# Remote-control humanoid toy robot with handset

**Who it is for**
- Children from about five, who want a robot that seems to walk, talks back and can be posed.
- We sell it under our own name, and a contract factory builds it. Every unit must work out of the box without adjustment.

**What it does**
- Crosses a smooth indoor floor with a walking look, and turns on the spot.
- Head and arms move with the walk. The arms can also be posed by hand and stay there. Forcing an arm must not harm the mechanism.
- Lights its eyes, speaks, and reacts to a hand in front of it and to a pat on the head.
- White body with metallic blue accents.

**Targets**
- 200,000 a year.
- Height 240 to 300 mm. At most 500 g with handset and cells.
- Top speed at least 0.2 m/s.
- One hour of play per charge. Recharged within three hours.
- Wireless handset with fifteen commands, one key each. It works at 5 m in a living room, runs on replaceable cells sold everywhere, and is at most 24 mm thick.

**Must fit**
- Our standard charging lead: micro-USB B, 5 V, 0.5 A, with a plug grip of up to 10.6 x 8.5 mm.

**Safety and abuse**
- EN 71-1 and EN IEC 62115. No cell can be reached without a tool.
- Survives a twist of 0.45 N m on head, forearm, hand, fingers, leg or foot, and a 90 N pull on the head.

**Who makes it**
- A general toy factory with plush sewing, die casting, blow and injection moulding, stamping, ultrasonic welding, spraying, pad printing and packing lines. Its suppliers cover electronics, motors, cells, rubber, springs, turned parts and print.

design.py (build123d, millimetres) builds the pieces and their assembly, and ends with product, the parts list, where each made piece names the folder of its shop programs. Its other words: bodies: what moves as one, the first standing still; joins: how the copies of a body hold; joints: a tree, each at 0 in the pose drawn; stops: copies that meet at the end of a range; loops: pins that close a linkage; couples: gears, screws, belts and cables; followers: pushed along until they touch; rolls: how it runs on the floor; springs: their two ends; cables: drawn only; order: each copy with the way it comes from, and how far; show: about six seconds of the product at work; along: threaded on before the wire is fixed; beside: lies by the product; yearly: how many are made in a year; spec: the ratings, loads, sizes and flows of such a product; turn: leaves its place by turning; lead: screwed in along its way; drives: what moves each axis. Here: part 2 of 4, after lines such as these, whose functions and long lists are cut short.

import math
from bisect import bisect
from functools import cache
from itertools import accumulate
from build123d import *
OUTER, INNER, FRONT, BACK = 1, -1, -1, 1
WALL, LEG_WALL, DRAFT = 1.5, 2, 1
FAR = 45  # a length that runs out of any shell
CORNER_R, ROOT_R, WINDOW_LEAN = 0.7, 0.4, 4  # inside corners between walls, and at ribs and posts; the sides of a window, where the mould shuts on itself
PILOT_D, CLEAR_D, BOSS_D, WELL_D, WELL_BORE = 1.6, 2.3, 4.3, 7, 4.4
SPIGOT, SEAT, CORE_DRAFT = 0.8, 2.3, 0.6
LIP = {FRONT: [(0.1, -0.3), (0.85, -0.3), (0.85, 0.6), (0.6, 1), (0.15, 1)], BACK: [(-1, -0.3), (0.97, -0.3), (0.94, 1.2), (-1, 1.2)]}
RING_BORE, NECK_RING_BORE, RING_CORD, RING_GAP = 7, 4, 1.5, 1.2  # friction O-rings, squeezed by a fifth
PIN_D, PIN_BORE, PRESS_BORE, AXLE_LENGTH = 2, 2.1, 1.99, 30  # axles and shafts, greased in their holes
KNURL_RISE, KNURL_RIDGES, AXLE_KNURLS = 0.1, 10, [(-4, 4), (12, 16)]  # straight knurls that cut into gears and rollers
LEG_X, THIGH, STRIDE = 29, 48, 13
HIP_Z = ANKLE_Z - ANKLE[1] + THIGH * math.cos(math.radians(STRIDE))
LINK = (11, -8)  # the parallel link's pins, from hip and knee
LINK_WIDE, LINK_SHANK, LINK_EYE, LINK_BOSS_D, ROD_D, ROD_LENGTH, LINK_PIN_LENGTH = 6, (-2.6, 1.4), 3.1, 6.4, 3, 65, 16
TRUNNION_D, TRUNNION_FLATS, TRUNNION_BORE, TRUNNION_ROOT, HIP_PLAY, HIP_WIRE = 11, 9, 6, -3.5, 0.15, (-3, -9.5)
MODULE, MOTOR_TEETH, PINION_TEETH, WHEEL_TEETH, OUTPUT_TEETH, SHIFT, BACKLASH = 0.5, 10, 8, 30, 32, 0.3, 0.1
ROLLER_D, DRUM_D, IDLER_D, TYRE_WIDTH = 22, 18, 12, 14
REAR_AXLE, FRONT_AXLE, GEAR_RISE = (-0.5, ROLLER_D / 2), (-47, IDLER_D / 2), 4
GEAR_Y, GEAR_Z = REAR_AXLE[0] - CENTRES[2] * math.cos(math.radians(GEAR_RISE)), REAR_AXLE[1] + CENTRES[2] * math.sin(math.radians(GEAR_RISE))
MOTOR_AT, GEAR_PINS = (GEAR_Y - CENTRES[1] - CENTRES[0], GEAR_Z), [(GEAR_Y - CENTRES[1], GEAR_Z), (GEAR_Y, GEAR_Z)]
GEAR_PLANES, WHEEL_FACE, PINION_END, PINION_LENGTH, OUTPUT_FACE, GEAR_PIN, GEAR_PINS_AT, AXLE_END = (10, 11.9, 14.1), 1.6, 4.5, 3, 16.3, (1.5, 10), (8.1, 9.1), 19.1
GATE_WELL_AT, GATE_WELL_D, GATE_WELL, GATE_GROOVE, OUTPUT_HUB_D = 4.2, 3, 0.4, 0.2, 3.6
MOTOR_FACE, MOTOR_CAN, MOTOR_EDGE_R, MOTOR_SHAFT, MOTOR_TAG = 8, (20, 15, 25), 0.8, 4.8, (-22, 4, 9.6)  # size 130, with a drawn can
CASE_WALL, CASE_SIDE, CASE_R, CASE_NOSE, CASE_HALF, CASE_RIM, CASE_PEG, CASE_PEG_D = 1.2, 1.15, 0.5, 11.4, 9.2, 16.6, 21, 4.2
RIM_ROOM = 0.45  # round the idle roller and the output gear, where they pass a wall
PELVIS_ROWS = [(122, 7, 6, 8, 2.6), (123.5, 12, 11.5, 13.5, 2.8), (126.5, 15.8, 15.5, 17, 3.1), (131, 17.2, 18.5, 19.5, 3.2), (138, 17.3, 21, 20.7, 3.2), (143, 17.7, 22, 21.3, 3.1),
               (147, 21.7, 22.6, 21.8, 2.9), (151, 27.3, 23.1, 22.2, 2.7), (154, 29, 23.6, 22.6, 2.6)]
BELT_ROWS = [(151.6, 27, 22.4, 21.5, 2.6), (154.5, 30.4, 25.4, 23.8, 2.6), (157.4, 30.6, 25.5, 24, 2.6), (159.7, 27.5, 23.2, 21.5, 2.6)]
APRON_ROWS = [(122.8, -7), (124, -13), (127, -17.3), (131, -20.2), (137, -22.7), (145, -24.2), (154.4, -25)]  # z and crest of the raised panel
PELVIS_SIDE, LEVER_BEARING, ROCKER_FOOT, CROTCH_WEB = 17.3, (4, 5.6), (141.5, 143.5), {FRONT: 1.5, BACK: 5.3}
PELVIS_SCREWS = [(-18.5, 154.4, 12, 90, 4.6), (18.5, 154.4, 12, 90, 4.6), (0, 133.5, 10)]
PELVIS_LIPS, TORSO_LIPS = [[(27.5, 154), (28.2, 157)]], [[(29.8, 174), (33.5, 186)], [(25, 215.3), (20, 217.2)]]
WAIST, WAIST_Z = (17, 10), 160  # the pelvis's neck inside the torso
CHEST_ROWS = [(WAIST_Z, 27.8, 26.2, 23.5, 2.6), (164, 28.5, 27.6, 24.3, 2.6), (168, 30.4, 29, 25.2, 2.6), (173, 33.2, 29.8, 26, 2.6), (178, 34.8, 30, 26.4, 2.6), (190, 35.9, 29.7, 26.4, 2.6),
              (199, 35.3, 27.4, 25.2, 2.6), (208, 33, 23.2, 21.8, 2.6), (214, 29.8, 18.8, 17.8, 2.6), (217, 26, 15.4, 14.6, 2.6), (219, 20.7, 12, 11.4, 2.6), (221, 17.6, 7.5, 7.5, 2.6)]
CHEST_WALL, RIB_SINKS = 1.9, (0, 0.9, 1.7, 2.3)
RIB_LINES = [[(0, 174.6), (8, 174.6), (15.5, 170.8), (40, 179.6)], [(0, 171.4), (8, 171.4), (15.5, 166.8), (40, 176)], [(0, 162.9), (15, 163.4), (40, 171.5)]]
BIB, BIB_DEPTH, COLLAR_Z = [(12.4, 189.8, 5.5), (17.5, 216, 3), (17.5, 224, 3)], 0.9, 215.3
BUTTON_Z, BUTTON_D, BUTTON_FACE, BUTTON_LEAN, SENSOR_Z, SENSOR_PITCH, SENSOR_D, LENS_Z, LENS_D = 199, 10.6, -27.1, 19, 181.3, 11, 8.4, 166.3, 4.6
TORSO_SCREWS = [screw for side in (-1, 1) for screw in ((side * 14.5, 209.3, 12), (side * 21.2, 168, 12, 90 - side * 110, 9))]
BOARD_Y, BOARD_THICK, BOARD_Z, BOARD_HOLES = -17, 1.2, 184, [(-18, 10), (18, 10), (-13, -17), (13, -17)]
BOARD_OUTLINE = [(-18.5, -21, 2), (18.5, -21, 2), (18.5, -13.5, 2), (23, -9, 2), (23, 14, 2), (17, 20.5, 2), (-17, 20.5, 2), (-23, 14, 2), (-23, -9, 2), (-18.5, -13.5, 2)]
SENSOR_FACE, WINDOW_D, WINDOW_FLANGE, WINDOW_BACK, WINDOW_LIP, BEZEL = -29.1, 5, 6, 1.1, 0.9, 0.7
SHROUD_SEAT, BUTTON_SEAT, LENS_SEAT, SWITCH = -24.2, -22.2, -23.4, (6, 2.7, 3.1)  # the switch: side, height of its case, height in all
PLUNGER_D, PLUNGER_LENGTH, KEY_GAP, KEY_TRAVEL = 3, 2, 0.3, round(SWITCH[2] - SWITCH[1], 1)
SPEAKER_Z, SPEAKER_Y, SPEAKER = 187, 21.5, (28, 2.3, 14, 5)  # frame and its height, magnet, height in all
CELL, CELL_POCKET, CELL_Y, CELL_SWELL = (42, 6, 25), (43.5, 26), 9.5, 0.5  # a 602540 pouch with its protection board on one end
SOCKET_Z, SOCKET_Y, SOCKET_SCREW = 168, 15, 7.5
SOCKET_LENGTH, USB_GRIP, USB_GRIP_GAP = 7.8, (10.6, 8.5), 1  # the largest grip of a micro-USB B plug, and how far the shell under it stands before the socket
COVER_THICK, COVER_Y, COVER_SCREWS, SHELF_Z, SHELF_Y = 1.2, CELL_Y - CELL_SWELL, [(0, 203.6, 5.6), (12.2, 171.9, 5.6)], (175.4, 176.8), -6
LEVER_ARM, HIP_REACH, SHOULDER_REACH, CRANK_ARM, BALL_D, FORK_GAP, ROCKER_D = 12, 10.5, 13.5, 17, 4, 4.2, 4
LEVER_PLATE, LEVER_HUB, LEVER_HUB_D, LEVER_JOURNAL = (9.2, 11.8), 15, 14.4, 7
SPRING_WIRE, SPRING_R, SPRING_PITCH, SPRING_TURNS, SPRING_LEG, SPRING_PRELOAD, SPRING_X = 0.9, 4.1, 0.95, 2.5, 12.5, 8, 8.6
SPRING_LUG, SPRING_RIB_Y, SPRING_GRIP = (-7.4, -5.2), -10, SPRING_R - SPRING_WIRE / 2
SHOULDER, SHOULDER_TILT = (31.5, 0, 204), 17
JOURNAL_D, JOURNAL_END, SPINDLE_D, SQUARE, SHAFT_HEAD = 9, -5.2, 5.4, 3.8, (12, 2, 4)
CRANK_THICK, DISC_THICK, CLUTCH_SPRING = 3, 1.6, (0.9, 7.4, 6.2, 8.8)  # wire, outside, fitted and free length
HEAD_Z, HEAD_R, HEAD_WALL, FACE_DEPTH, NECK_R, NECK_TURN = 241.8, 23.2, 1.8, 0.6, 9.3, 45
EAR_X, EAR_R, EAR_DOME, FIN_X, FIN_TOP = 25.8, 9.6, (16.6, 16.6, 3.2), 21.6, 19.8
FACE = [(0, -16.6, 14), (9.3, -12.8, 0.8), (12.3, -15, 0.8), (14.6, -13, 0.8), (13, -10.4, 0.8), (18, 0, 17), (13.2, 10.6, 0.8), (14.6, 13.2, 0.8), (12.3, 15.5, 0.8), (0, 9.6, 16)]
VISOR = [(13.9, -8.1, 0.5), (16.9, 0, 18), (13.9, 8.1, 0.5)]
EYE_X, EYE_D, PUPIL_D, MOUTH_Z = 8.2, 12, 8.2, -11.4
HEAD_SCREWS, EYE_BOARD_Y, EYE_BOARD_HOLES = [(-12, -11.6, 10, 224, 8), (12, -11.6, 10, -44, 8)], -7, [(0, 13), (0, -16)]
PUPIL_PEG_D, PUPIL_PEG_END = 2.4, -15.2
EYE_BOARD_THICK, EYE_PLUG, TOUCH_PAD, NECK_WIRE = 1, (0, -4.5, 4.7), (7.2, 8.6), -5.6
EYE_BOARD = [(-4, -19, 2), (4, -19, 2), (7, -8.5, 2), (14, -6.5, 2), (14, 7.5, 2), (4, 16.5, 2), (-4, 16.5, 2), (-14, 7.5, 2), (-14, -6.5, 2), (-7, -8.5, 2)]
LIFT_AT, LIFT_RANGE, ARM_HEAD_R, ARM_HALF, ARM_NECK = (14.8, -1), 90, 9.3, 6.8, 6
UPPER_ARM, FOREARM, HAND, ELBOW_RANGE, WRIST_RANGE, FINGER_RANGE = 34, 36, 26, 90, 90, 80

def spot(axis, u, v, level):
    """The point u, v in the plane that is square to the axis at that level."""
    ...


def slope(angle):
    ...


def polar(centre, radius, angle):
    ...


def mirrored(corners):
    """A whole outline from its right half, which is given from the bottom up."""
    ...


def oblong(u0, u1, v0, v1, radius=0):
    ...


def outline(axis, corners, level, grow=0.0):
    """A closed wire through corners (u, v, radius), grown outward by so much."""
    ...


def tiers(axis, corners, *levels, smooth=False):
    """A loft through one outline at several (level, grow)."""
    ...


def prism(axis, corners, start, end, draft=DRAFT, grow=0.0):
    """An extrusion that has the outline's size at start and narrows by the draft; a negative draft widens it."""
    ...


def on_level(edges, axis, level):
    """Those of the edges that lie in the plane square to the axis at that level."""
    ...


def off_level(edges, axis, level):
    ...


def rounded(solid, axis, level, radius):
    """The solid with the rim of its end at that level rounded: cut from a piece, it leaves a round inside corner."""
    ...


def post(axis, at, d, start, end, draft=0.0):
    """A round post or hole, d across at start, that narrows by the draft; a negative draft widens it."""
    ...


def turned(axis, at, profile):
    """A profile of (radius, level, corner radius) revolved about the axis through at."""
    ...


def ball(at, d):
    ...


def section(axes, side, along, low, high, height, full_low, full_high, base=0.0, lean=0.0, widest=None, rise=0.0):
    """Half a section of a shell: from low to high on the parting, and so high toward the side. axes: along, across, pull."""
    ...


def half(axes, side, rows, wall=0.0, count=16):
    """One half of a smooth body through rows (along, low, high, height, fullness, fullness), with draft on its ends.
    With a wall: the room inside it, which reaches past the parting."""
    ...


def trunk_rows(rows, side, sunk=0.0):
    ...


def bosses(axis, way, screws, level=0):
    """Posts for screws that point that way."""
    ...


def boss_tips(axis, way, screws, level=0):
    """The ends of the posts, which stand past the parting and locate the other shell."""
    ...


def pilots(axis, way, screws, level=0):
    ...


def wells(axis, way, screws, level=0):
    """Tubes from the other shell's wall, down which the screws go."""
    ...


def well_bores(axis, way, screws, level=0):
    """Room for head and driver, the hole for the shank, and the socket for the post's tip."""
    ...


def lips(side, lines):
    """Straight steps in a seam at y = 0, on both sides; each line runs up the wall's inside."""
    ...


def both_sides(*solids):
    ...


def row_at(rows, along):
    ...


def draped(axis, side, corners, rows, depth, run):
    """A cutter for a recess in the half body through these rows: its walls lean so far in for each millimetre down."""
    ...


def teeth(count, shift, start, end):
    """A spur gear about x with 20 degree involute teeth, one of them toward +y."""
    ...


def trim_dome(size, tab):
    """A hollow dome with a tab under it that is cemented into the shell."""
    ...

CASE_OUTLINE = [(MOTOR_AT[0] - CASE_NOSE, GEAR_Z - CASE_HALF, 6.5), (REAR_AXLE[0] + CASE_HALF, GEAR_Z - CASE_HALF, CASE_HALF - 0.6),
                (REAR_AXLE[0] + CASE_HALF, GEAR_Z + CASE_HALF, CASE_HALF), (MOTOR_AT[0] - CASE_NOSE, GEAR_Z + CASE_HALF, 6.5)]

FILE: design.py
CASE_SCREWS = [(MOTOR_AT[0] - 6, GEAR_Z + way * 3.6, 5.6) for way in (-1, 1)]
CASE_BACK = MOTOR_FACE + 0.1
CASE_FLOOR, LID_FACE = CASE_BACK + CASE_WALL, CASE_RIM + CASE_WALL
PINION_AT, AXLE_AT = MOTOR_SHAFT - PINION_LENGTH, AXLE_END - AXLE_LENGTH - 0.2  # the pinion is pressed on flush with the shaft's end


@cache
def make_left_gear_case():
    """A tray for the gears, with a sleeve behind it that the motor is pushed into."""
    back, (width, flats, _), (y, z), slot = CASE_BACK, MOTOR_CAN, REAR_AXLE, OUTPUT_HUB_D / 2 + 0.3
    with BuildPart() as pocket:
        add(post("x", MOTOR_AT, width + 0.12, back, -12, -CORE_DRAFT))
        add(prism("x", oblong(MOTOR_AT[0] - width, MOTOR_AT[0] + width, GEAR_Z - flats / 2 - 0.06, GEAR_Z + flats / 2 + 0.06), back + 1, -13, -CORE_DRAFT), mode=Mode.INTERSECT)
        fillet(on_level(pocket.edges(), "x", back), CORNER_R)
    with BuildPart() as spacer:  # under the second gear; it is open toward the first one's teeth
        add(post("x", GEAR_PINS[1], 4.2, CASE_FLOOR, GEAR_PLANES[1] - 0.15, CORE_DRAFT))
        add([post("x", GEAR_PINS[0], MODULE * (WHEEL_TEETH + 2), back, 20), prism("x", oblong(GEAR_Y - 3, GEAR_Y, GEAR_Z - 0.6, GEAR_Z + 0.6), back, 20, 0)], mode=Mode.SUBTRACT)
    with BuildPart() as case:
        add(prism("x", CASE_OUTLINE, back, CASE_RIM, CORE_DRAFT))
        add(prism("x", oblong(MOTOR_AT[0] - CASE_NOSE, MOTOR_AT[0] + CASE_NOSE, GEAR_Z - CASE_HALF, GEAR_Z + CASE_HALF, 6.5), back, -9, CORE_DRAFT))
        add([pocket.part, rounded(prism("x", CASE_OUTLINE, CASE_FLOOR, 20, -CORE_DRAFT, -CASE_SIDE), "x", CASE_FLOOR, CASE_R)], mode=Mode.SUBTRACT)
        add(post("x", FRONT_AXLE, IDLER_D + 2 * RIM_ROOM, TYRE_WIDTH / 2 + 0.6, -12, -CORE_DRAFT), mode=Mode.SUBTRACT)  # a flute in the sleeve clears the idle roller
        # rim and floor are open behind, where the axle slides in with its gear and roller already pressed on
        add(prism("x", [(y - 5, 0), (y + 12, 0), (y + 12, 25), (y - 1, 25), (y - 1, z), (y - 5, z)], CASE_FLOOR, 20, -CORE_DRAFT), mode=Mode.SUBTRACT)
        add(prism("x", [(y - slot, z - slot, slot - 0.1), (y + 12, z - slot - 1), (y + 12, z + slot), (y - slot, z + slot, slot - 0.1)], 5, 12, 0), mode=Mode.SUBTRACT)
        add([post("x", GEAR_PINS[0], 4, CASE_FLOOR, GEAR_PLANES[0] - 0.15, CORE_DRAFT), spacer.part])
        add([post("x", at, BOSS_D + 0.5, CASE_FLOOR, CASE_RIM, CORE_DRAFT) for at in CASE_SCREWS])
        fillet(on_level(case.edges(Select.LAST), "x", CASE_FLOOR), CASE_R)
        add([post("x", MOTOR_AT, 6.5, 5, 12), *(post("x", at, GEAR_PIN[0] - 0.02, x, 14) for at, x in zip(GEAR_PINS, GEAR_PINS_AT))], mode=Mode.SUBTRACT)
        add(pilots("x", INNER, CASE_SCREWS, CASE_RIM), mode=Mode.SUBTRACT)
    return case.part


@cache
def make_left_gear_lid():
    """Its rim sits in the case; its bosses hold the pins and sit in the foot's outer shell."""
    peg = [(0, LID_FACE), (CASE_PEG_D / 2 + 0.03, LID_FACE), (CASE_PEG_D / 2, CASE_PEG - 0.4), (CASE_PEG_D / 2 - 0.4, CASE_PEG), (0, CASE_PEG)]
    socket = lambda at, d, mouth, end: turned("x", at, [(0, mouth), (d / 2 + 0.4, mouth), (d / 2, mouth + 0.4), (d / 2, end), (0, end)])
    mouths = (GEAR_PLANES[0] + PINION_END + 0.15, CASE_RIM)
    with BuildPart() as rim:
        add(tiers("x", CASE_OUTLINE, (CASE_RIM, -CASE_SIDE), (CASE_RIM - 0.7, -CASE_SIDE - 0.02), (CASE_RIM - 1.1, -CASE_SIDE - 0.35)))
        add([prism("x", CASE_OUTLINE, CASE_RIM + 1, CASE_RIM - 2, 0, -CASE_SIDE - 0.95), prism("x", oblong(GEAR_Y, 20, 0, 25), CASE_RIM + 1, CASE_RIM - 2, 0)], mode=Mode.SUBTRACT)
    with BuildPart() as lid:
        add([prism("x", CASE_OUTLINE, CASE_RIM, LID_FACE, DRAFT, -0.08), rim.part])
        add([*(turned("x", at, peg) for at in (*GEAR_PINS, REAR_AXLE)), post("x", GEAR_PINS[0], 3.5, CASE_RIM, mouths[0], CORE_DRAFT)])
        add([socket(at, GEAR_PIN[0] + 0.05, mouth, x + GEAR_PIN[1] + 0.2) for at, mouth, x in zip(GEAR_PINS, mouths, GEAR_PINS_AT)], mode=Mode.SUBTRACT)
        add([socket(REAR_AXLE, PIN_BORE, CASE_RIM, AXLE_END + 0.6), *(post("x", at, CLEAR_D, 10, 20) for at in CASE_SCREWS)], mode=Mode.SUBTRACT)
        # a ring groove in which the stub of the output gear's gate runs free
        add(turned("x", REAR_AXLE, [(GATE_WELL_AT + way * out, CASE_RIM + deep) for way, out, deep in ((-1, 1.6, -0.1), (-1, 1.3, GATE_GROOVE), (1, 1.3, GATE_GROOVE), (1, 1.6, -0.1))]), mode=Mode.SUBTRACT)
    return lid.part


def make_motor_can():
    """Its face lies on x = 0, with the shaft toward +x and the solder tags on top."""
    width, flats, length = MOTOR_CAN
    with BuildPart() as can:
        with BuildSketch(Plane.YZ):
            Circle(width / 2)
            Rectangle(width, flats, mode=Mode.INTERSECT)
        extrude(amount=-length)
        fillet(on_level(can.edges(), "x", 0), MOTOR_EDGE_R)
        add([post("x", (0, 0), 6, 0, 1.6), post("x", (0, 0), 10, -length, -length - 2)])
        add([prism("z", oblong(MOTOR_TAG[0] - 1, MOTOR_TAG[0] + 1, way * MOTOR_TAG[1], way * (MOTOR_TAG[1] + 0.4)), 7, MOTOR_TAG[2] + 1, 0) for way in (-1, 1)])
        add([post("x", (0, 0), PIN_D + 0.06, 2, -length), post("x", (0, 0), 13.2, -3, -19)], mode=Mode.SUBTRACT)
    return can.part


def knurl(axis, start, end, d=PIN_D):
    """Straight ridges round a shaft."""
    return prism(axis, [polar((0, 0), d / 2 + (-0.05 if k % 2 else KNURL_RISE), 180 * k / KNURL_RIDGES) for k in range(2 * KNURL_RIDGES)], start, end, 0)


def make_motor_armature():
    with BuildPart() as armature:
        add([post("x", (0, 0), PIN_D, MOTOR_SHAFT, 0.1 - MOTOR_CAN[2]), post("x", (0, 0), 12.6, -3.1, -18.9), knurl("x", PINION_AT + 0.4, PINION_AT + PINION_LENGTH - 0.2)])
    return armature.part


def make_motor_capacitor():
    with BuildPart() as capacitor:
        add([post("z", (0, 0), 4, -0.9, 0.9), post("y", (0, 0), 0.5, -MOTOR_TAG[1], MOTOR_TAG[1])])
    return capacitor.part


def make_motor_pinion():
    with BuildPart() as pinion:
        add(teeth(MOTOR_TEETH, SHIFT, 0, PINION_LENGTH))
        add(turned("x", (0, 0), [(0, 0), (1.25, 0), (PRESS_BORE / 2, 0.3), (PRESS_BORE / 2, PINION_LENGTH), (0, PINION_LENGTH)]), mode=Mode.SUBTRACT)
    return pinion.part


def make_compound_gear():
    with BuildPart() as gear:
        add([teeth(WHEEL_TEETH, -SHIFT, 0, WHEEL_FACE), teeth(PINION_TEETH, SHIFT, WHEEL_FACE, PINION_END)])
        add(post("x", (0, 0), GEAR_PIN[0] + 0.08, -1, 15), mode=Mode.SUBTRACT)
        add(post("x", (GATE_WELL_AT, 0), GATE_WELL_D, -0.5, GATE_WELL, 10), mode=Mode.SUBTRACT)  # a well that sinks the gate's stub
    return gear.part


def make_output_gear():
    """It is pressed on until its hub stops on the roller."""
    end, r = TYRE_WIDTH / 2 + 0.4, PRESS_BORE / 2
    with BuildPart() as gear:
        add([teeth(OUTPUT_TEETH, -SHIFT, GEAR_PLANES[2], OUTPUT_FACE), post("x", (0, 0), OUTPUT_HUB_D, GEAR_PLANES[2], end, CORE_DRAFT)])
        add(turned("x", (0, 0), [(0, end), (r + 0.25, end), (r, end + 0.5), (r, 20), (0, 20)]), mode=Mode.SUBTRACT)
        add(post("x", (GATE_WELL_AT, 0), GATE_WELL_D, OUTPUT_FACE + 0.5, OUTPUT_FACE - GATE_WELL, 10), mode=Mode.SUBTRACT)  # a well that sinks the gate's stub
    return gear.part


def drum(d, bore):
    """A roller's rim and sleeve, joined by a web in the middle."""
    edge, rim = TYRE_WIDTH / 2, d / 2
    side = lambda way: [(bore / 2, way * (edge - 0.1)), (bore / 2 + 0.3, way * (edge + 0.4)), (2.1, way * (edge + 0.4)), (2.25, way * 0.8, CORNER_R), (rim - 1.45, way * 0.8, CORNER_R), (rim - 1.3, way * edge), (rim - 0.5, way * edge), (rim - 0.08, way * (edge - 0.5))]
    return turned("x", (0, 0), [*side(-1), (rim, 0), *side(1)[::-1]])


def make_drive_roller():
    with BuildPart() as roller:
        add(drum(DRUM_D, PRESS_BORE))
    return roller.part


def make_idle_roller():
    with BuildPart() as roller:
        add(drum(IDLER_D, PIN_BORE))
    return roller.part


def make_tyre():
    edge = TYRE_WIDTH / 2
    with BuildPart() as tyre:
        with BuildSketch(Plane.XY):
            add(Face(outline("z", [(-edge, DRUM_D / 2 - 0.32), (0, DRUM_D / 2 - 0.4), (edge, DRUM_D / 2 - 0.32), (edge, ROLLER_D / 2 - 0.08, 0.8), (0, ROLLER_D / 2), (-edge, ROLLER_D / 2 - 0.08, 0.8)], 0)))
        revolve(axis=Axis.X)
    return tyre.part


# ---------------------------------------------------------------- pelvis and gait

BALL_Z = HIP_Z + LEVER_ARM
SHOULDER_LINE = Pos(SHOULDER) * Rot(0, -SHOULDER_TILT, 0)  # x runs out along the left shoulder's axis
CRANK_BALL = (SHOULDER_REACH - SHOULDER[0] - CRANK_ARM * math.sin(math.radians(SHOULDER_TILT))) / math.cos(math.radians(SHOULDER_TILT))
ROCKER_ARM_Z = (SHOULDER_LINE * Pos(CRANK_BALL, 0, -CRANK_ARM)).position.Z
NECK_SEAT, NECK_LUG, NECK_LUG_HALF = COLLAR_Z - 5.5, NECK_R + 2.6, 2.5  # the neck's friction ring and its stop
NECK_STOP = NECK_LUG * math.sin(math.radians(NECK_TURN)) + NECK_LUG_HALF * math.cos(math.radians(NECK_TURN)) + 0.08


def bearing_box(side, posts):
    """Two walls for the hip levers' journals, tied by the rocker's shelf and by a web through the lowest screw's post."""
    (near, far), (low, high), z, web = LEVER_BEARING, ROCKER_FOOT, PELVIS_SCREWS[2][1], CROTCH_WEB[side] / 2
    with BuildPart() as box:
        add(prism("y", oblong(-far, far, 115, high - 0.1, 1), -side, side * 30, -CORE_DRAFT))
        add([prism("y", oblong(-near, near, *span, 1), -side, side * 30, CORE_DRAFT) for span in ((117, z - web), (z + web, low + 0.1))], mode=Mode.SUBTRACT)
        add(posts)
        fillet([edge for edge in box.edges(Select.NEW) if edge.length > WAIST[0]], CORNER_R)
    return box.part


def pelvis_half(side, supports=()):
    """Half the pelvis with its belt and neck, its screw posts, and the bearings of hips and rocker."""
    (a, b), base, posts = WAIST, -side * 0.5, bosses if side == FRONT else wells
    lining = [(z, -a_, a_, front if side == FRONT else back, n, n) for z, a_, front, back, n in [*PELVIS_ROWS, (157.4, 29.6, 24.4, 23, 2.6), BELT_ROWS[-1]]]
    belt = [section("zxy", side, *row, lean=slope(0.7) * (1, 0, 0, -1)[k]) for k, row in enumerate(trunk_rows(BELT_ROWS, side))]
    cheeks = both_sides(prism("y", oblong(LEVER_HUB + 0.15, 20, HIP_Z - 7, ROCKER_FOOT[1] + 0.9), -side, side * 30, -CORE_DRAFT))
    bore = ROCKER_D / 2 + 0.1
    foot = [(0, ROCKER_FOOT[0] - 1), (bore, ROCKER_FOOT[0] - 1), (bore, ROCKER_FOOT[1] - 0.5), (bore + 0.6, ROCKER_FOOT[1] + 0.1), (0, ROCKER_FOOT[1] + 0.1)]
    with BuildPart() as room:
        add(half("zxy", side, lining, WALL, 20))
        add(bearing_box(side, posts("y", FRONT, PELVIS_SCREWS[2:])), mode=Mode.SUBTRACT)
        fillet(off_level(room.edges(Select.NEW), "y", base), ROOT_R)
        add(posts("y", FRONT, PELVIS_SCREWS[:2]), mode=Mode.SUBTRACT)
        fillet([edge for edge in room.edges(Select.NEW) if (edge @ 0.5).Z > BELT_ROWS[2][0] and edge.length > b], CORNER_R)
        add(prism("z", mirrored([(a - WALL, base), (a - WALL - (b - 1) * slope(WINDOW_LEAN), side * (b - WALL), CORNER_R)]), 157, 170, 0))
        add([*supports, *cheeks], mode=Mode.SUBTRACT)
    with BuildPart() as pelvis:
        add([half("zxy", side, trunk_rows(PELVIS_ROWS, side), count=18), Solid.make_loft(belt, ruled=True)])
        # a flanged neck that the torso closes on
        add(prism("y", oblong(-a, a, 158, WAIST_Z + 2.8), 0, side * b, 3))
        fillet([edge for edge in off_level(pelvis.edges(Select.NEW), "y", 0) if (edge @ 0.5).Z < WAIST_Z], ROOT_R)
        add(prism("y", oblong(-a - 2, a + 2, WAIST_Z + CHEST_WALL + 0.2, WAIST_Z + CHEST_WALL + 1.9), 0, side * (b + 2), 0.5))
        add(post("x", (0, HIP_Z), LEVER_HUB_D, -20, 20) & prism("y", oblong(-PELVIS_SIDE - 0.1, PELVIS_SIDE + 0.1, 120, 150), 0, side * 10, CORE_DRAFT))
        if side == FRONT:
            add(Solid.make_loft([outline("z", mirrored([(min(10.5, z - 118), -2), (min(10.5, z - 118), y + 2.2), (min(6.5, z - 120), y)]), z) for z, y in APRON_ROWS]))
            add(both_sides(tiers("y", oblong(6, 16.4, 123.5, 129.8, 2.2), (0, 0), (-13, -0.15), (-14.6, -0.7), (-15.5, -1.8))))
        else:  # saddles that carry the link rod close to the thighs
            add(both_sides(prism("y", oblong(9, PELVIS_SIDE - 0.1, HIP_Z + LINK[1] - 3.2, HIP_Z + LINK[1] + 3.2), 0, LINK[0] + 3.2, CORE_DRAFT)))
        add(room.part, mode=Mode.SUBTRACT)
        add([*both_sides(post("x", (0, HIP_Z), LEVER_JOURNAL + HIP_PLAY, LEVER_BEARING[0] - 0.25, 8), post("x", (0, HIP_Z), TRUNNION_D + HIP_PLAY, 14, 20), post("x", (0, HIP_Z), TRUNNION_D + 2.6, PELVIS_SIDE + 0.05, 20)), turned("z", (0, 0), foot)], mode=Mode.SUBTRACT)
    return pelvis.part


def rod_channel():
    """The slot down which the link rod is laid, and in whose end it is pinched."""
    z, r = HIP_Z + LINK[1], ROD_D / 2
    return prism("x", [(-1, z - r - 0.2), (LINK[0] + r, z - r + 0.02, r - 0.02), (LINK[0] + r, z + r - 0.02, r - 0.02), (-1, z + r + 0.2)], -22, 22, 0)


@cache
def make_pelvis_front():
    z = HIP_Z + LINK[1]
    # the ribs on which the centring spring's legs rest
    ribs = [prism("y", oblong(LEVER_BEARING[1] - 0.5, LEVER_PLATE[0], HIP_Z + way * SPRING_GRIP, HIP_Z + way * (SPRING_GRIP - 1.4)), SPRING_RIB_Y, -30, -CORE_DRAFT) for way in (-1, 1)]
    with BuildPart() as scoops:
        add(both_sides(prism("y", [(11.8, 130.4, 0.8), (22, 130.4), (22, 147), (11.8, 141, 7)], -12, -30, -DRAFT)))
        add(half("zxy", FRONT, trunk_rows(PELVIS_ROWS, FRONT), 0.5, 18), mode=Mode.SUBTRACT)
    with BuildPart() as pelvis:
        add(pelvis_half(FRONT, ribs))
        add([*boss_tips("y", FRONT, PELVIS_SCREWS), *lips(FRONT, PELVIS_LIPS)])
        add(both_sides(prism("y", oblong(*LEVER_BEARING, z - ROD_D / 2, z + ROD_D / 2), -1, LINK[0] - ROD_D / 2, CORE_DRAFT)))  # fingers that press on the rod
        add([*pilots("y", FRONT, PELVIS_SCREWS), scoops.part], mode=Mode.SUBTRACT)
        add(both_sides(prism("y", oblong(10, 20, HIP_Z + HIP_WIRE[1] - 1.2, HIP_Z + HIP_WIRE[1] + 1.4), 1, HIP_WIRE[0] - 1.5, WINDOW_LEAN, 0.3)), mode=Mode.SUBTRACT)
    return pelvis.part


@cache
def make_pelvis_back():
    with BuildPart() as pelvis:
        add(pelvis_half(BACK))
        add([*well_bores("y", FRONT, PELVIS_SCREWS), rod_channel(), *lips(BACK, PELVIS_LIPS)], mode=Mode.SUBTRACT)
    return pelvis.part


def make_hip_lever():
    """It is keyed to the thigh's trunnion; its fork holds a ball of the rocker, and its lug lies between the centring spring's legs."""
    gap, top, r = FORK_GAP / 2, LEVER_ARM + 2.4, LEVER_JOURNAL / 2
    fork = mirrored([(6.6, 0), (gap + 2.6, LEVER_ARM - 2, 3), (gap + 2.2, top, 0.8), (gap, top, 0.6), (gap, LEVER_ARM - 2.4, 1)])
    journal = [(0, LEVER_PLATE[0]), (r + 0.02, LEVER_PLATE[0]), (r - 0.03, LEVER_BEARING[0] + 0.2), (r - 0.3, LEVER_BEARING[0] - 0.1), (0, LEVER_BEARING[0] - 0.1)]
    with BuildPart() as lever:
        add([prism("x", fork, *LEVER_PLATE, 0), post("x", (0, 0), LEVER_HUB_D, LEVER_PLATE[0], LEVER_HUB, DRAFT), turned("x", (0, 0), journal)])
        add([prism("x", oblong(*SPRING_LUG, -SPRING_GRIP, SPRING_GRIP, 0.5), LEVER_PLATE[0], end, CORE_DRAFT) for end in (LEVER_BEARING[1] + 0.2, LEVER_PLATE[1])])
        with BuildSketch(Plane.YZ.offset(LEVER_PLATE[1])):
            Circle(TRUNNION_D / 2 + 0.05)
            Rectangle(TRUNNION_FLATS + 0.1, LEVER_HUB_D, mode=Mode.INTERSECT)
        extrude(amount=5, mode=Mode.SUBTRACT)
        add(post("x", (0, 0), PILOT_D, 0, 15), mode=Mode.SUBTRACT)
    return lever.part


def make_rocker():
    """An upright spindle with a pair of ball-ended arms for the hips and one for the shoulders; its top turns the head.
    It is dropped into the closed pelvis, and its upper collar lies under the neck."""
    r, (low, high), neck = ROCKER_D / 2, ROCKER_FOOT, NECK_SEAT - 2.8
    spindle = [(0, low - 1.7), (r - 0.7, low - 1.6), (r, low - 0.6), (r, high - 0.1), (r + 1.6, high - 0.05), (r + 1.6, high + 1.6), (r + 0.6, high + 1.7), (r + 0.6, BALL_Z + 4), (r, BALL_Z + 32),
               (r, neck - 2.2), (r + 1.2, neck - 1), (r + 1.2, neck - 0.05), (r, neck), (r, NECK_SEAT + 3), (r - 0.5, NECK_SEAT + 3.5), (0, NECK_SEAT + 3.6)]
    with BuildPart() as rocker:
        add(turned("z", (0, 0), spindle))
        for z, reach, root, waist in ((BALL_Z, HIP_REACH, r + 0.4, 1.5), (ROCKER_ARM_Z, SHOULDER_REACH, r - 0.2, 1.1)):
            add(turned("x", (0, z), [(0, -reach), (waist, -reach), (waist, 2 - reach), (root, -3), (root, 3), (waist, reach - 2), (waist, reach), (0, reach)]))
            add([ball((way * reach, 0, z), BALL_D) for way in (-1, 1)])
    return rocker.part


CRANK_FACE = JOURNAL_END - CRANK_THICK
SPRING_SEAT = CRANK_FACE - DISC_THICK
SHAFT_END = SPRING_SEAT - CLUTCH_SPRING[2]


def make_shoulder_shaft():
    """Its square head lies in the cap; the crank turns on it under the clutch."""
    size, start, end = SHAFT_HEAD
    with BuildPart() as shaft:
        add([prism("x", oblong(-size / 2, size / 2, -size / 2, size / 2, 1), start, end, 0), post("x", (0, 0), JOURNAL_D + 0.06, start, JOURNAL_END, 0.5)])
        add([post("x", (0, 0), SPINDLE_D, JOURNAL_END, CRANK_FACE + 0.2), prism("x", oblong(-SQUARE / 2, SQUARE / 2, -SQUARE / 2, SQUARE / 2, 0.4), CRANK_FACE + 0.2, SHAFT_END, 0.5)])
        add([post("x", (0, 0), JOURNAL_D - 3.4, end, JOURNAL_END + 1.8, DRAFT), *pilots("x", OUTER, [(0, 0, 8)], SHAFT_END)], mode=Mode.SUBTRACT)
    return shaft.part


def make_shoulder_crank():
    """A hub with a channel that reaches in to the rocker's ball."""
    gap, low, high = FORK_GAP / 2 + 0.05, -CRANK_ARM - 1.7, -CRANK_ARM + 3
    channel = mirrored([(gap, high), (gap, low), (gap + 1.6, low, 0.5), (gap + 1.6, high + 1.6, 1)])
    with BuildPart() as crank:
        add([post("x", (0, 0), 12.4, JOURNAL_END, CRANK_FACE), prism("x", mirrored([(gap + 1.8, low - 0.2, 0.7), (5.4, -2)]), JOURNAL_END - 1, CRANK_FACE, 0)])
        add(prism("x", channel, CRANK_FACE, CRANK_BALL - 2.2, 0.5))
        add(post("x", (0, 0), SPINDLE_D + 0.15, 0, -20), mode=Mode.SUBTRACT)
    return crank.part


def make_slip_disc():
    """The spring presses it on the crank, where it slips at 50 N mm. It has no stop, so that a forced arm never loads the rocker."""
    with BuildPart() as disc:
        with BuildSketch(Plane.YZ.offset(SPRING_SEAT)):
            Circle(6)
            RectangleRounded(SQUARE + 0.15, SQUARE + 0.15, 0.3, mode=Mode.SUBTRACT)
        extrude(amount=DISC_THICK)
    return disc.part


def make_clutch_spring():
    wire, outside, length, _ = CLUTCH_SPRING
    with BuildPart() as spring:
        with BuildSketch():
            Circle(outside / 2)
            Circle(outside / 2 - wire, mode=Mode.SUBTRACT)
        extrude(amount=length)
    return spring.part


SPRING_WRAP = 360 * SPRING_TURNS - STRIDE


def spring_path():
    """From the tip of the upper leg, round the journal, to the tip of the lower one; the legs stand square to the axis."""
    turns = [SPRING_WRAP * k / 60 for k in range(61)]
    first, last = (spot("x", *polar((0, 0), 1, -turn), 0) for turn in (0, SPRING_WRAP))
    coil = Edge.make_spline([spot("x", *polar((0, 0), SPRING_R, 90 - turn), SPRING_X - SPRING_PITCH * turn / 360) for turn in turns], tangents=[first, last], scale=False)
    return [Edge.make_line(coil @ 0 - SPRING_LEG * first, coil @ 0), coil, Edge.make_line(coil @ 1, coil @ 1 + SPRING_LEG * last)]


def make_centring_spring():
    coil = spring_path()[1]
    with BuildPart() as spring:
        with BuildSketch(Plane(coil @ 0, x_dir=(1, 0, 0), z_dir=coil % 0)):
            Circle(SPRING_WIRE / 2)
        sweep(path=coil, is_frenet=True)
        extrude(spring.faces().filter_by(GeomType.PLANE), amount=SPRING_LEG)
    return spring.part


# ---------------------------------------------------------------- torso

BOARD_SCREWS = [(x, BOARD_Z + z, 5.5) for x, z in BOARD_HOLES]
SENSORS = [(k * SENSOR_PITCH, SENSOR_Z) for k in (-1, 0, 1)]
SHROUD, SHROUD_PEGS = (1.5 * SENSOR_PITCH + 0.6, 6), [(way * SENSOR_PITCH / 2, 5.2) for way in (-1, 1)]  # its half width and half height


def rib_edge(side, line, sunk):
    """All of the torso above a line round its belly, ending there in a bevel."""
    def ring(out, flat=None):
        points = []
        for turn in range(0, 181, 6):
            z = line[0][1]
            for _ in range(3):
                _, _, wide, deep, n, _ = row_at(trunk_rows(CHEST_ROWS, side, sunk), z)
                c, s = polar((0, 0), 1, turn)
                reach = (abs(c / wide) ** n + abs(s / deep) ** n) ** (-1 / n)
                k = min(max(bisect([x for x, _ in line], abs(c) * reach), 1), len(line) - 1)
                z = line[k - 1][1] + (abs(c) * reach - line[k - 1][0]) * (line[k][1] - line[k - 1][1]) / (line[k][0] - line[k - 1][0])
            points.append(Vector(c * (reach + out), side * (s * (reach + out) - 0.5 * (turn % 180 == 0)), z + 0.8 * out if flat is None else flat))
        return Wire([Edge.make_spline(points, parameters=list(map(float, range(len(points))))), Edge.make_line(points[-1], points[0])])

    return Solid.make_loft([ring(-12, WAIST_Z + 1), ring(-1.5), ring(2), ring(14, 186), ring(14, 230)], ruled=True)


def torso_body(side, wall=0.0):
    """Half the torso with the three ribs of its belly, its shoulder faces and collar, or with a wall the room in it."""
    rows = lambda sunk: trunk_rows(CHEST_ROWS, side, sunk)
    below = lambda z: prism("y", oblong(-40, 40, 150, z), -side, side * 40, 0)
    collar = mirrored([(8, COLLAR_Z, 9), (22, COLLAR_Z + 10)])
    with BuildPart() as body:
        if wall:
            add(half("zxy", side, [thin if thin[0] < 180 else full for thin, full in zip(rows(RIB_SINKS[-1] - 0.4), rows(0))], wall, 20))
        else:
            add(half("zxy", side, rows(0), count=20) & rib_edge(side, RIB_LINES[0], 0))
            for k in (1, 2):
                add(half("zxy", side, rows(RIB_SINKS[k]), count=20) & rib_edge(side, RIB_LINES[k], RIB_SINKS[k]) & below(184 - k))
            add(half("zxy", side, rows(RIB_SINKS[3]), count=20) & below(181))
        add(both_sides(SHOULDER_LINE * tiers("y", oblong(0, 20, -16, 25), (-side, wall - slope(DRAFT)), (side * 30, wall + 30 * slope(DRAFT)))), mode=Mode.SUBTRACT)
        add(prism("y", collar, -side, side * 30, -CORE_DRAFT, wall), mode=Mode.SUBTRACT)
    return body.part


def torso_half(side, supports):
    """The shell of half the torso round these posts, with the bearings of neck and shoulders and the opening for the pelvis."""
    a, b = WAIST
    pads = both_sides(*(SHOULDER_LINE * prism("y", oblong(JOURNAL_END + 0.22, end, -7.5, 7.5), side * start, side * 30, -CORE_DRAFT, grow) for end, start, grow in ((JOURNAL_END + 1.5, -1, 0), (1, 10.5, -0.1))))
    ties = both_sides(SHOULDER_LINE * prism("y", oblong(JOURNAL_END + 0.8, 1, -0.8, 0.8), side * 3, side * 12, -CORE_DRAFT))  # they back the pads against a pull on the arm
    with BuildPart() as room:
        add(torso_body(side, CHEST_WALL))
        add([*supports, *pads, *ties], mode=Mode.SUBTRACT)
    with BuildPart() as torso:
        add(torso_body(side))
        add(room.part, mode=Mode.SUBTRACT)
        add([*both_sides(SHOULDER_LINE * post("x", (0, 0), JOURNAL_D + 0.25, JOURNAL_END - 0.5, 2)), post("z", (0, 0), 2 * NECK_R - 1.9, COLLAR_Z - 3, COLLAR_Z + 3), turned("z", (0, 0), [(0, COLLAR_Z), (NECK_R + 0.3, COLLAR_Z - 0.2), (NECK_R + 0.3, COLLAR_Z + 6), (0, COLLAR_Z + 6)])], mode=Mode.SUBTRACT)
        add(prism("y", oblong(-a - 0.1, a + 0.1, WAIST_Z - 2, WAIST_Z + 3), -side, side * (b + 0.1), 3, 0.04), mode=Mode.SUBTRACT)
    return torso.part

def chest_at(x, z):
    """The y of the chest's face."""
    _, _, wide, deep, n, _ = row_at(trunk_rows(CHEST_ROWS, FRONT, RIB_SINKS[sum(z < line[0][1] for line in RIB_LINES)]), z)
    return -deep * (1 - abs(x / wide) ** n) ** (1 / n)


@cache
def make_torso_front():
    mouth = [(y, way * (JOURNAL_D / 2 + out)) for way, order in ((-1, 1), (1, -1)) for y, out in ((-2, -0.4), (0.5, 0.85))[::order]]
    stands = [post("y", at, BOSS_D, BOARD_Y, -FAR, -CORE_DRAFT) for at in BOARD_SCREWS]
    seats = [prism("y", oblong(-SENSOR_PITCH - 5.3, SENSOR_PITCH + 5.3, SENSOR_Z - 5.3, SENSOR_Z + 5.3, 5.3), SHROUD_SEAT, -FAR, -DRAFT), post("y", (0, BUTTON_Z), BUTTON_D + 2.8, BUTTON_SEAT, -FAR, -DRAFT),
             post("y", (0, LENS_Z), LENS_D + 2.6, LENS_SEAT, -FAR, -DRAFT)]
    with BuildPart() as bib:
        add(draped("y", FRONT, mirrored(BIB), trunk_rows(CHEST_ROWS[:-2], FRONT), BIB_DEPTH, 1.3))
        add(half("zxy", FRONT, trunk_rows(CHEST_ROWS, FRONT), BIB_DEPTH, 20), mode=Mode.SUBTRACT)
    with BuildPart() as torso:
        add(torso_half(FRONT, [*bosses("y", FRONT, TORSO_SCREWS), *stands, *seats]))
        add([*boss_tips("y", FRONT, TORSO_SCREWS), *lips(FRONT, TORSO_LIPS)])
        add(both_sides(SHOULDER_LINE * prism("x", mouth, JOURNAL_END - 0.5, 2, 0)), mode=Mode.SUBTRACT)  # lead-ins for the shoulder shafts
        add([post("y", at, d, chest_at(*at) + BEZEL, chest_at(*at) - 3, -45) for at, d in (*((at, SENSOR_D) for at in SENSORS), ((0, LENS_Z), LENS_D))], mode=Mode.SUBTRACT)
        add([*pilots("y", FRONT, TORSO_SCREWS), *pilots("y", FRONT, BOARD_SCREWS, BOARD_Y), bib.part], mode=Mode.SUBTRACT)
        add([*(post("y", at, SENSOR_D, -20, -FAR, -DRAFT / 2) for at in SENSORS), post("y", (0, BUTTON_Z), BUTTON_D + 0.4, -20, -FAR, -DRAFT / 2), post("y", (0, LENS_Z), LENS_D + 0.1, -20, -FAR)], mode=Mode.SUBTRACT)
        add(prism("y", oblong(-0.8, 0.8, BUTTON_Z - BUTTON_D / 2 - 2, BUTTON_Z - 4), -20, BUTTON_SEAT - 1.9), mode=Mode.SUBTRACT)  # the button's keyway
        # room in the belly's wall for the shroud's corners and the lens's flange
        add([prism("y", oblong(-SHROUD[0], SHROUD[0], SENSOR_Z - SHROUD[1], SENSOR_Z + SHROUD[1], 1.5), SHROUD_SEAT, -21, -DRAFT, 0.1), post("y", (0, LENS_Z), LENS_D + 2.1, LENS_SEAT, -21, -DRAFT)], mode=Mode.SUBTRACT)
    return torso.part


@cache
def make_torso_back():
    d, frame, _, _ = SPEAKER
    wide, high = CELL_POCKET
    with BuildPart() as seat:  # a ring on which the speaker's rim lies
        add(post("y", (0, SPEAKER_Z), d + 2.6, SPEAKER_Y - frame, FAR, -DRAFT))
        add([post("y", (0, SPEAKER_Z), d + 0.2, SPEAKER_Y - frame - 1, SPEAKER_Y), post("y", (0, SPEAKER_Z), d - 2.4, SPEAKER_Y - 1, FAR + 1)], mode=Mode.SUBTRACT)
    # ribs that box the cell in and carry its cover, with a way for the leads under the end ones; posts for cover and charging socket
    ribs = [*both_sides(prism("y", oblong(wide / 2, wide / 2 + 1, SPEAKER_Z - 5, SPEAKER_Z + 8), COVER_Y, 30, -CORE_DRAFT)),
            *both_sides(*(prism("y", oblong(13.5, 18, SPEAKER_Z + way * high / 2, SPEAKER_Z + way * (high / 2 + 1)), COVER_Y, 30, -CORE_DRAFT) for way in (-1, 1)))]
    ribs += both_sides(prism("y", oblong(NECK_STOP, NECK_STOP + 1.6, COLLAR_Z - 3.6, COLLAR_Z + 4), 5, 30, -CORE_DRAFT))  # they end the neck's turn
    socket_screws = [(way * SOCKET_SCREW, SOCKET_Z, 5.6) for way in (-1, 1)]
    posts = [post("y", at, BOSS_D, level, FAR, -CORE_DRAFT) for screws, level in ((socket_screws, SOCKET_Y + 1), (COVER_SCREWS, COVER_Y)) for at in screws]
    with BuildPart() as torso:
        add(torso_half(BACK, [*wells("y", FRONT, TORSO_SCREWS), seat.part, *ribs, *posts]))
        add([*well_bores("y", FRONT, TORSO_SCREWS), *pilots("y", BACK, socket_screws, SOCKET_Y + 1), *pilots("y", BACK, COVER_SCREWS, COVER_Y), *lips(BACK, TORSO_LIPS)], mode=Mode.SUBTRACT)
        # the speaker's grille, the mouth of a micro-USB B socket, and a flat for its plug's grip
        add([prism("y", oblong(-w, w, SPEAKER_Z + z - 0.7, SPEAKER_Z + z + 0.7, 0.7), 20, 30, -DRAFT) for z, w in ((-7, 5.5), (-3.5, 8), (0, 9), (3.5, 8), (7, 5.5))], mode=Mode.SUBTRACT)
        add(prism("y", oblong(-4, 4, SOCKET_Z - 1.6, SOCKET_Z + 1.6, 0.8), 18, 30, -DRAFT), mode=Mode.SUBTRACT)
        add(prism("y", mirrored([(USB_GRIP[0] / 2, SOCKET_Z + way * USB_GRIP[1] / 2, 0.5) for way in (-1, 1)]), SOCKET_Y + SOCKET_LENGTH + USB_GRIP_GAP, 30, -DRAFT, 0.3), mode=Mode.SUBTRACT)
    return torso.part


def make_power_button():
    """A clear, flanged cap whose face follows the chest, with a stem that stands just clear of the switch. The charging lamp shines through it."""
    r, top = BUTTON_D / 2, BOARD_Y - SWITCH[2] - KEY_GAP
    face = Pos(0, BUTTON_FACE, 0) * Rot(-BUTTON_LEAN, 0, 0)
    with BuildPart() as hollow:
        add(turned("y", (0, 0), [(2, BUTTON_SEAT + 2), (2.1, -30), (r - 1.4, -30), (r - 1.3, BUTTON_SEAT + 2)]))
        add(face * post("y", (0, 0), 20, 1.2, -8), mode=Mode.SUBTRACT)
    with BuildPart() as button:
        add(turned("y", (0, 0), [(0, top), (1.9, top), (1.95, BUTTON_SEAT + 1), (r + 0.9, BUTTON_SEAT + 1), (r + 0.9, BUTTON_SEAT), (r, BUTTON_SEAT), (r - 0.1, -31), (0, -31)]))
        add(prism("y", oblong(-0.6, 0.6, -r - 0.8, 0.5 - r), BUTTON_SEAT, BUTTON_SEAT - 1.6))  # a key against turning
        add(face * post("y", (0, 0), 20, 0, -8), mode=Mode.SUBTRACT)
        add(face * turned("y", (0, 0), [(r - 2, -0.1), (r - 1.6, 0.3), (r - 1.2, -0.1)]), mode=Mode.SUBTRACT)  # the ring in its face
        add(hollow.part, mode=Mode.SUBTRACT)
    return button.part


def make_power_switch():
    side, case, _ = SWITCH
    with BuildPart() as switch:
        Box(side, side, case, align=(Align.CENTER, Align.CENTER, Align.MIN))
        with Locations((0, 0, case)):
            Hole(PLUNGER_D / 2 + 0.05, PLUNGER_LENGTH)
    return switch.part


def make_switch_plunger():
    with BuildPart() as plunger:
        add(post("z", (0, 0), PLUNGER_D, SWITCH[2], SWITCH[2] - PLUNGER_LENGTH))
    return plunger.part


def make_sensor_window():
    """A flanged plug of dark plastic that passes infrared, behind the lip of a collar of the shroud."""
    r, flange = WINDOW_D / 2 - 0.05, WINDOW_FLANGE / 2
    with BuildPart() as window:
        add(turned("y", (0, 0), [(0, WINDOW_BACK), (flange - 0.2, WINDOW_BACK), (flange, WINDOW_BACK - 0.2), (flange, 0), (r, 0), (r - 0.05, -0.4), (1.4, -WINDOW_LIP, 3), (0, -WINDOW_LIP)]))
    return window.part


def make_receiver_lens():
    r = LENS_D / 2
    with BuildPart() as lens:
        add(turned("y", (0, 0), [(1.1, 0), (r + 0.9, 0), (r + 0.9, -1), (r - 0.03, -1), (r - 0.1, -4.7, 2), (0, -4.8), (0, -3.5), (1.03, -3.4)]))
    return lens.part


def make_sensor_shroud():
    """Three black cells on the board, whose collars stand right through the chest's wall, so that the emitters can't blind the receiver."""
    depth, face, (wide, high), bore = BOARD_Y - SHROUD_SEAT, SENSOR_FACE - BOARD_Y, SHROUD, WINDOW_FLANGE / 2 + 0.03
    way_out = [(0, 0), (bore + 0.25, 0), (bore, face + WINDOW_LIP), (WINDOW_D / 2, face + WINDOW_LIP), (WINDOW_D / 2, face + 0.4), (WINDOW_D / 2 + 0.8, face - 0.1), (0, face - 0.1)]
    with BuildPart() as shroud:
        add([prism("y", oblong(-wide, wide, -high, high, 1.5), 0, -depth), *(post("y", (x, 0), SENSOR_D - 0.05, -depth, face, DRAFT / 2) for x, _ in SENSORS)])
        add([prism("y", oblong(x - 4.9, x + 4.9, -4.8, 4.8, 0.6), 0.1, 1.2 - depth) for x, _ in SENSORS], mode=Mode.SUBTRACT)
        add([turned("y", (x, 0), way_out) for x, _ in SENSORS], mode=Mode.SUBTRACT)
        add([post("y", at, 1.4, 0, BOARD_THICK) for at in SHROUD_PEGS])
    return shroud.part


def bare_board(corners, holes, thickness):
    with BuildPart() as board:
        add(prism("z", corners, 0, thickness, 0))
        add([post("z", at, d, -1, 3) for *at, d in holes], mode=Mode.SUBTRACT)
    return board.part


def make_main_board():
    return bare_board(BOARD_OUTLINE, [*((*at, 2.2) for at in BOARD_HOLES), *((x, SENSOR_Z - BOARD_Z + z, 1.5) for x, z in SHROUD_PEGS)], BOARD_THICK)


def make_speaker():
    d, frame, magnet, height = SPEAKER
    with BuildPart() as speaker:
        add(turned("z", (0, 0), [(0, 1.2), (d / 2 - 1.5, 0.4), (d / 2 - 1.5, 0), (d / 2, 0), (d / 2, frame), (magnet / 2, frame + 0.6), (magnet / 2, height), (0, height)]))
    return speaker.part


def make_cell():
    with BuildPart() as cell:
        Box(*CELL)
        fillet(cell.edges().filter_by(Axis.X), 1.5)
    return cell.part


def make_cell_cover():
    """It shuts the soft cell in, with room to swell, and stops a forced crank; its shelf keeps the slack of the leads out of the gait."""
    wide, high, face, slot = CELL_POCKET[0] + 2.5, CELL_POCKET[1] + 2, COVER_Y - COVER_THICK, ROCKER_D / 2 + 0.9
    with BuildPart() as cover:
        with BuildSketch(Plane.XZ.offset(-COVER_Y)):
            with Locations((0, SPEAKER_Z)):
                RectangleRounded(wide, high, 2)
            with Locations([at[:2] for at in COVER_SCREWS]):
                Circle(4)
                Circle(CLEAR_D / 2, mode=Mode.SUBTRACT)
        extrude(amount=COVER_THICK)
        add(prism("y", oblong(-CELL[0] / 2, CELL[0] / 2, *SHELF_Z), face, SHELF_Y, CORE_DRAFT))
        add(prism("z", mirrored([(slot + 1, SHELF_Y - 1), (slot, slot, 1.5)]), SHELF_Z[0] - 1, SHELF_Z[1] + 1, 0), mode=Mode.SUBTRACT)
    return cover.part


def make_cell_pad():
    with BuildPart() as pad:
        Box(14, SPEAKER_Y - SPEAKER[3] - CELL_Y - CELL[1], 14)
    return pad.part


def make_charging_socket():
    """An upright micro-USB B socket on its carrier."""
    with BuildPart() as socket:
        add([prism("y", oblong(-SOCKET_SCREW - 2.5, SOCKET_SCREW + 2.5, -2.5, 2.5, 1), 0, 1, 0), prism("y", oblong(-3.75, 3.75, -1.25, 1.25, 0.7), 1, SOCKET_LENGTH, 0)])
        add([prism("y", oblong(-3.45, 3.45, -0.93, 0.93, 0.5), 3, 8, 0), *(post("y", (way * SOCKET_SCREW, 0), 2.2, -1, 2) for way in (-1, 1))], mode=Mode.SUBTRACT)
    return socket.part


# ---------------------------------------------------------------- head, drawn about the middle of its ball

LINING_R = HEAD_R - HEAD_WALL
VISOR_R, VISOR_BACK, DIFFUSER_BACK = HEAD_R - FACE_DEPTH - 0.2, LINING_R - 1.1, LINING_R - 2.3
EYES = [(way * EYE_X, 0) for way in (-1, 1)]


def skull(radius, ear):
    """The ball with its two ear pods, turned about x; ear: the pod's profile from the ball outward."""
    start = math.sqrt(radius**2 - ear[0][1] ** 2)
    with BuildPart() as body:
        with BuildSketch(Plane.XZ):
            with BuildLine():
                ThreePointArc((-start, ear[0][1]), (0, radius), (start, ear[0][1]))
                for way in (-1, 1):
                    Spline((way * start, ear[0][1]), *((way * x, r) for x, r in ear[1:]))
                    Line((way * ear[-1][0], ear[-1][1]), (way * (ear[-1][0] + 0.15), 0))
                Line((-ear[-1][0] - 0.15, 0), (ear[-1][0] + 0.15, 0))
            make_face()
        revolve(axis=Axis.X)
    return body.part


def head_half(side, supports):
    """The shell of half the head round these posts, with ear pods, fins and the hollow neck."""
    seat, ring, journal, bore = COLLAR_Z - HEAD_Z, NECK_SEAT - HEAD_Z, NECK_R - 1.1, ROCKER_D / 2 + 0.1
    groove = NECK_RING_BORE / 2 + RING_GAP
    neck = [(0, -18), (NECK_R, -18), (NECK_R, seat + 0.2), (journal, seat + 0.15), (journal, seat - CHEST_WALL - 0.2), (NECK_R + 0.4, seat - CHEST_WALL - 0.25), (NECK_R + 0.4, seat - 3.5), (groove + 1.3, seat - 3.8), (groove + 1.3, ring - 2.3), (0, ring - 2.5)]
    gullet = [(0, -17), (NECK_R - 1.6, -17), (NECK_R - 1.6, seat + 1.8), (journal - 1.4, seat + 1.6), (journal - 1.4, seat - 2), (bore, seat - 2.3), (bore, ring + 1), (groove, ring + 0.95), (groove, ring - 0.95), (bore, ring - 1), (bore, ring - 4), (0, ring - 4)]
    fin = [(FIN_X - 2.5, 8), (FIN_X + 2.3, 8), (FIN_X + 1.7, FIN_TOP - 1.4, 1.5), (FIN_X - 1.9, FIN_TOP + 0.6, 1.2)]
    with BuildPart() as room:
        add([skull(LINING_R, [(0, 11.6), (21, 10.2), (EAR_X - WALL, EAR_R - 1.4)]), turned("z", (0, 0), gullet)])
        add(supports, mode=Mode.SUBTRACT)
    with BuildPart() as head:
        add([skull(HEAD_R, [(0, 14.4), (21.3, 12.2), (24.2, 10.8), (EAR_X, EAR_R)]), turned("z", (0, 0), neck)])
        add(prism("y", oblong(-FAR, FAR, -FAR, FAR), 0, -side * FAR, 0), mode=Mode.SUBTRACT)
        add(both_sides(tiers("y", fin, (0, 0), (side * 3, -0.15), (side * 4, -0.8))))
        add(room.part, mode=Mode.SUBTRACT)
        add([*both_sides(prism("y", oblong(EAR_X - 3, EAR_X + 1, -2.55, 2.55), -side, side * 1.05, 2, 0.06)), post("z", (NECK_WIRE, 0), 2.3, seat - 6, seat)], mode=Mode.SUBTRACT)  # the ear dome's tab and the lead's way
    return head.part


def crown_lip(side):
    """The step in the seam over the crown, which lines the halves up and keeps the lamps' light in."""
    return turned("y", (0, 0), [(LINING_R + out, y) for out, y in LIP[side]]) & prism("y", oblong(-FAR, FAR, 13.3 - 0.3 * side, FAR), -2, 2, 0)


@cache
def make_head_front():
    seen = lambda y: [(x * (f := y / math.sqrt(HEAD_R**2 - x * x - z * z)), z * f, r * f) for x, z, r in mirrored(FACE)]
    mouth = [(-3.4, MOUTH_Z + 1.2, 0.6), (-2.4, MOUTH_Z - 0.9, 1.7), (2.4, MOUTH_Z - 0.9, 1.7), (3.4, MOUTH_Z + 1.2, 0.6), (0, MOUTH_Z + 0.6, 5)]
    stands = [post("y", at, BOSS_D, EYE_BOARD_Y - 1, -FAR, -CORE_DRAFT) for at in EYE_BOARD_HOLES]
    with BuildPart() as face:
        add(Solid.make_loft([outline("y", seen(y), -y) for y in (9, 25)], ruled=True))
        add(ball((0, 0, 0), 2 * (HEAD_R - FACE_DEPTH)), mode=Mode.SUBTRACT)
    with BuildPart() as head:
        add(head_half(FRONT, [*bosses("y", FRONT, HEAD_SCREWS), *stands]))
        add([*boss_tips("y", FRONT, HEAD_SCREWS), crown_lip(FRONT)])
        add([face.part, prism("y", mirrored(VISOR), -10, -FAR, -CORE_DRAFT, 0.02), prism("y", mouth, -12, -FAR, -0.5)], mode=Mode.SUBTRACT)
        add([*pilots("y", FRONT, HEAD_SCREWS), *pilots("y", FRONT, [(*at, 5.5) for at in EYE_BOARD_HOLES], EYE_BOARD_Y - 1)], mode=Mode.SUBTRACT)
    return head.part


@cache
def make_head_back():
    with BuildPart() as head:
        add(head_half(BACK, wells("y", FRONT, HEAD_SCREWS)))
        add(prism("y", oblong(-NECK_LUG_HALF, NECK_LUG_HALF, COLLAR_Z - HEAD_Z - 3.5, COLLAR_Z - HEAD_Z - 2.2), NECK_R - 0.5, NECK_LUG, 0))  # a lug that ends the neck's turn
        add([*well_bores("y", FRONT, HEAD_SCREWS), crown_lip(BACK)], mode=Mode.SUBTRACT)
    return head.part


def layer(outside, inside, cutter):
    """What the cutter takes from a hollow ball."""
    return (cutter & ball((0, 0, 0), 2 * outside)) - ball((0, 0, 0), 2 * inside)


def make_visor():
    flange = mirrored([(4.6, MOUTH_Z - 1.9, 1), (6.5, -9.3, 1), (14.4, -9.2, 1), (17.6, 0, 18), (14.4, 9.2, 1)])
    with BuildPart() as visor:
        add([layer(VISOR_R, VISOR_BACK, prism("y", mirrored(VISOR), -12.6, -FAR, CORE_DRAFT, 0)), layer(LINING_R, VISOR_BACK, prism("y", flange, -12.5, -FAR, CORE_DRAFT))])
        add([post("y", at, EYE_D + 0.25, -10, -FAR, CORE_DRAFT) for at in EYES], mode=Mode.SUBTRACT)
    return visor.part


def make_eye_diffuser():
    """Two rings that stand through the visor, on a milky plate behind it."""
    with BuildPart() as diffuser:
        add(layer(VISOR_BACK, DIFFUSER_BACK, prism("y", oblong(-15.2, 15.2, -7.2, 7.2, 7), -12.4, -FAR, CORE_DRAFT)))
        add([layer(VISOR_R + 0.1, VISOR_BACK - 0.5, post("y", at, EYE_D + 0.15, -10, -FAR, CORE_DRAFT) - post("y", at, PUPIL_D - 0.1, -9, -FAR, -CORE_DRAFT)) for at in EYES])
        add([post("y", (0, z), 2.2, EYE_BOARD_Y - 1, -DIFFUSER_BACK + 0.2, -CORE_DRAFT) for z in (-5.2, 5.2)])  # legs on which the board presses
        add([post("y", at, PUPIL_PEG_D + 0.2, PUPIL_PEG_END, -FAR, -CORE_DRAFT) for at in EYES], mode=Mode.SUBTRACT)  # for the pupils' pegs
    return diffuser.part


def make_pupil():
    with BuildPart() as pupil:
        add(layer(VISOR_R, VISOR_BACK, post("y", EYES[1], PUPIL_D - 0.26, -9, -FAR, -CORE_DRAFT)))
        add(post("y", EYES[1], PUPIL_PEG_D, PUPIL_PEG_END, -VISOR_BACK, -CORE_DRAFT))  # a peg that carries the gate's stub through the diffuser
    return pupil.part


def make_ear_dome():
    return trim_dome(EAR_DOME, (5, 2))


def make_eye_board():
    return bare_board(EYE_BOARD, [(*at, 2.2) for at in EYE_BOARD_HOLES], EYE_BOARD_THICK)


def make_touch_foil():
    with BuildPart() as foil:
        add(layer(LINING_R, LINING_R - 0.1, prism("z", oblong(-8, 8, -10, -1, 2), 5, FAR, 0)))
    return foil.part


# ---------------------------------------------------------------- arms

CAP_SCREW = [(*LIFT_AT, 9)]
ELBOW = (0, -UPPER_ARM)
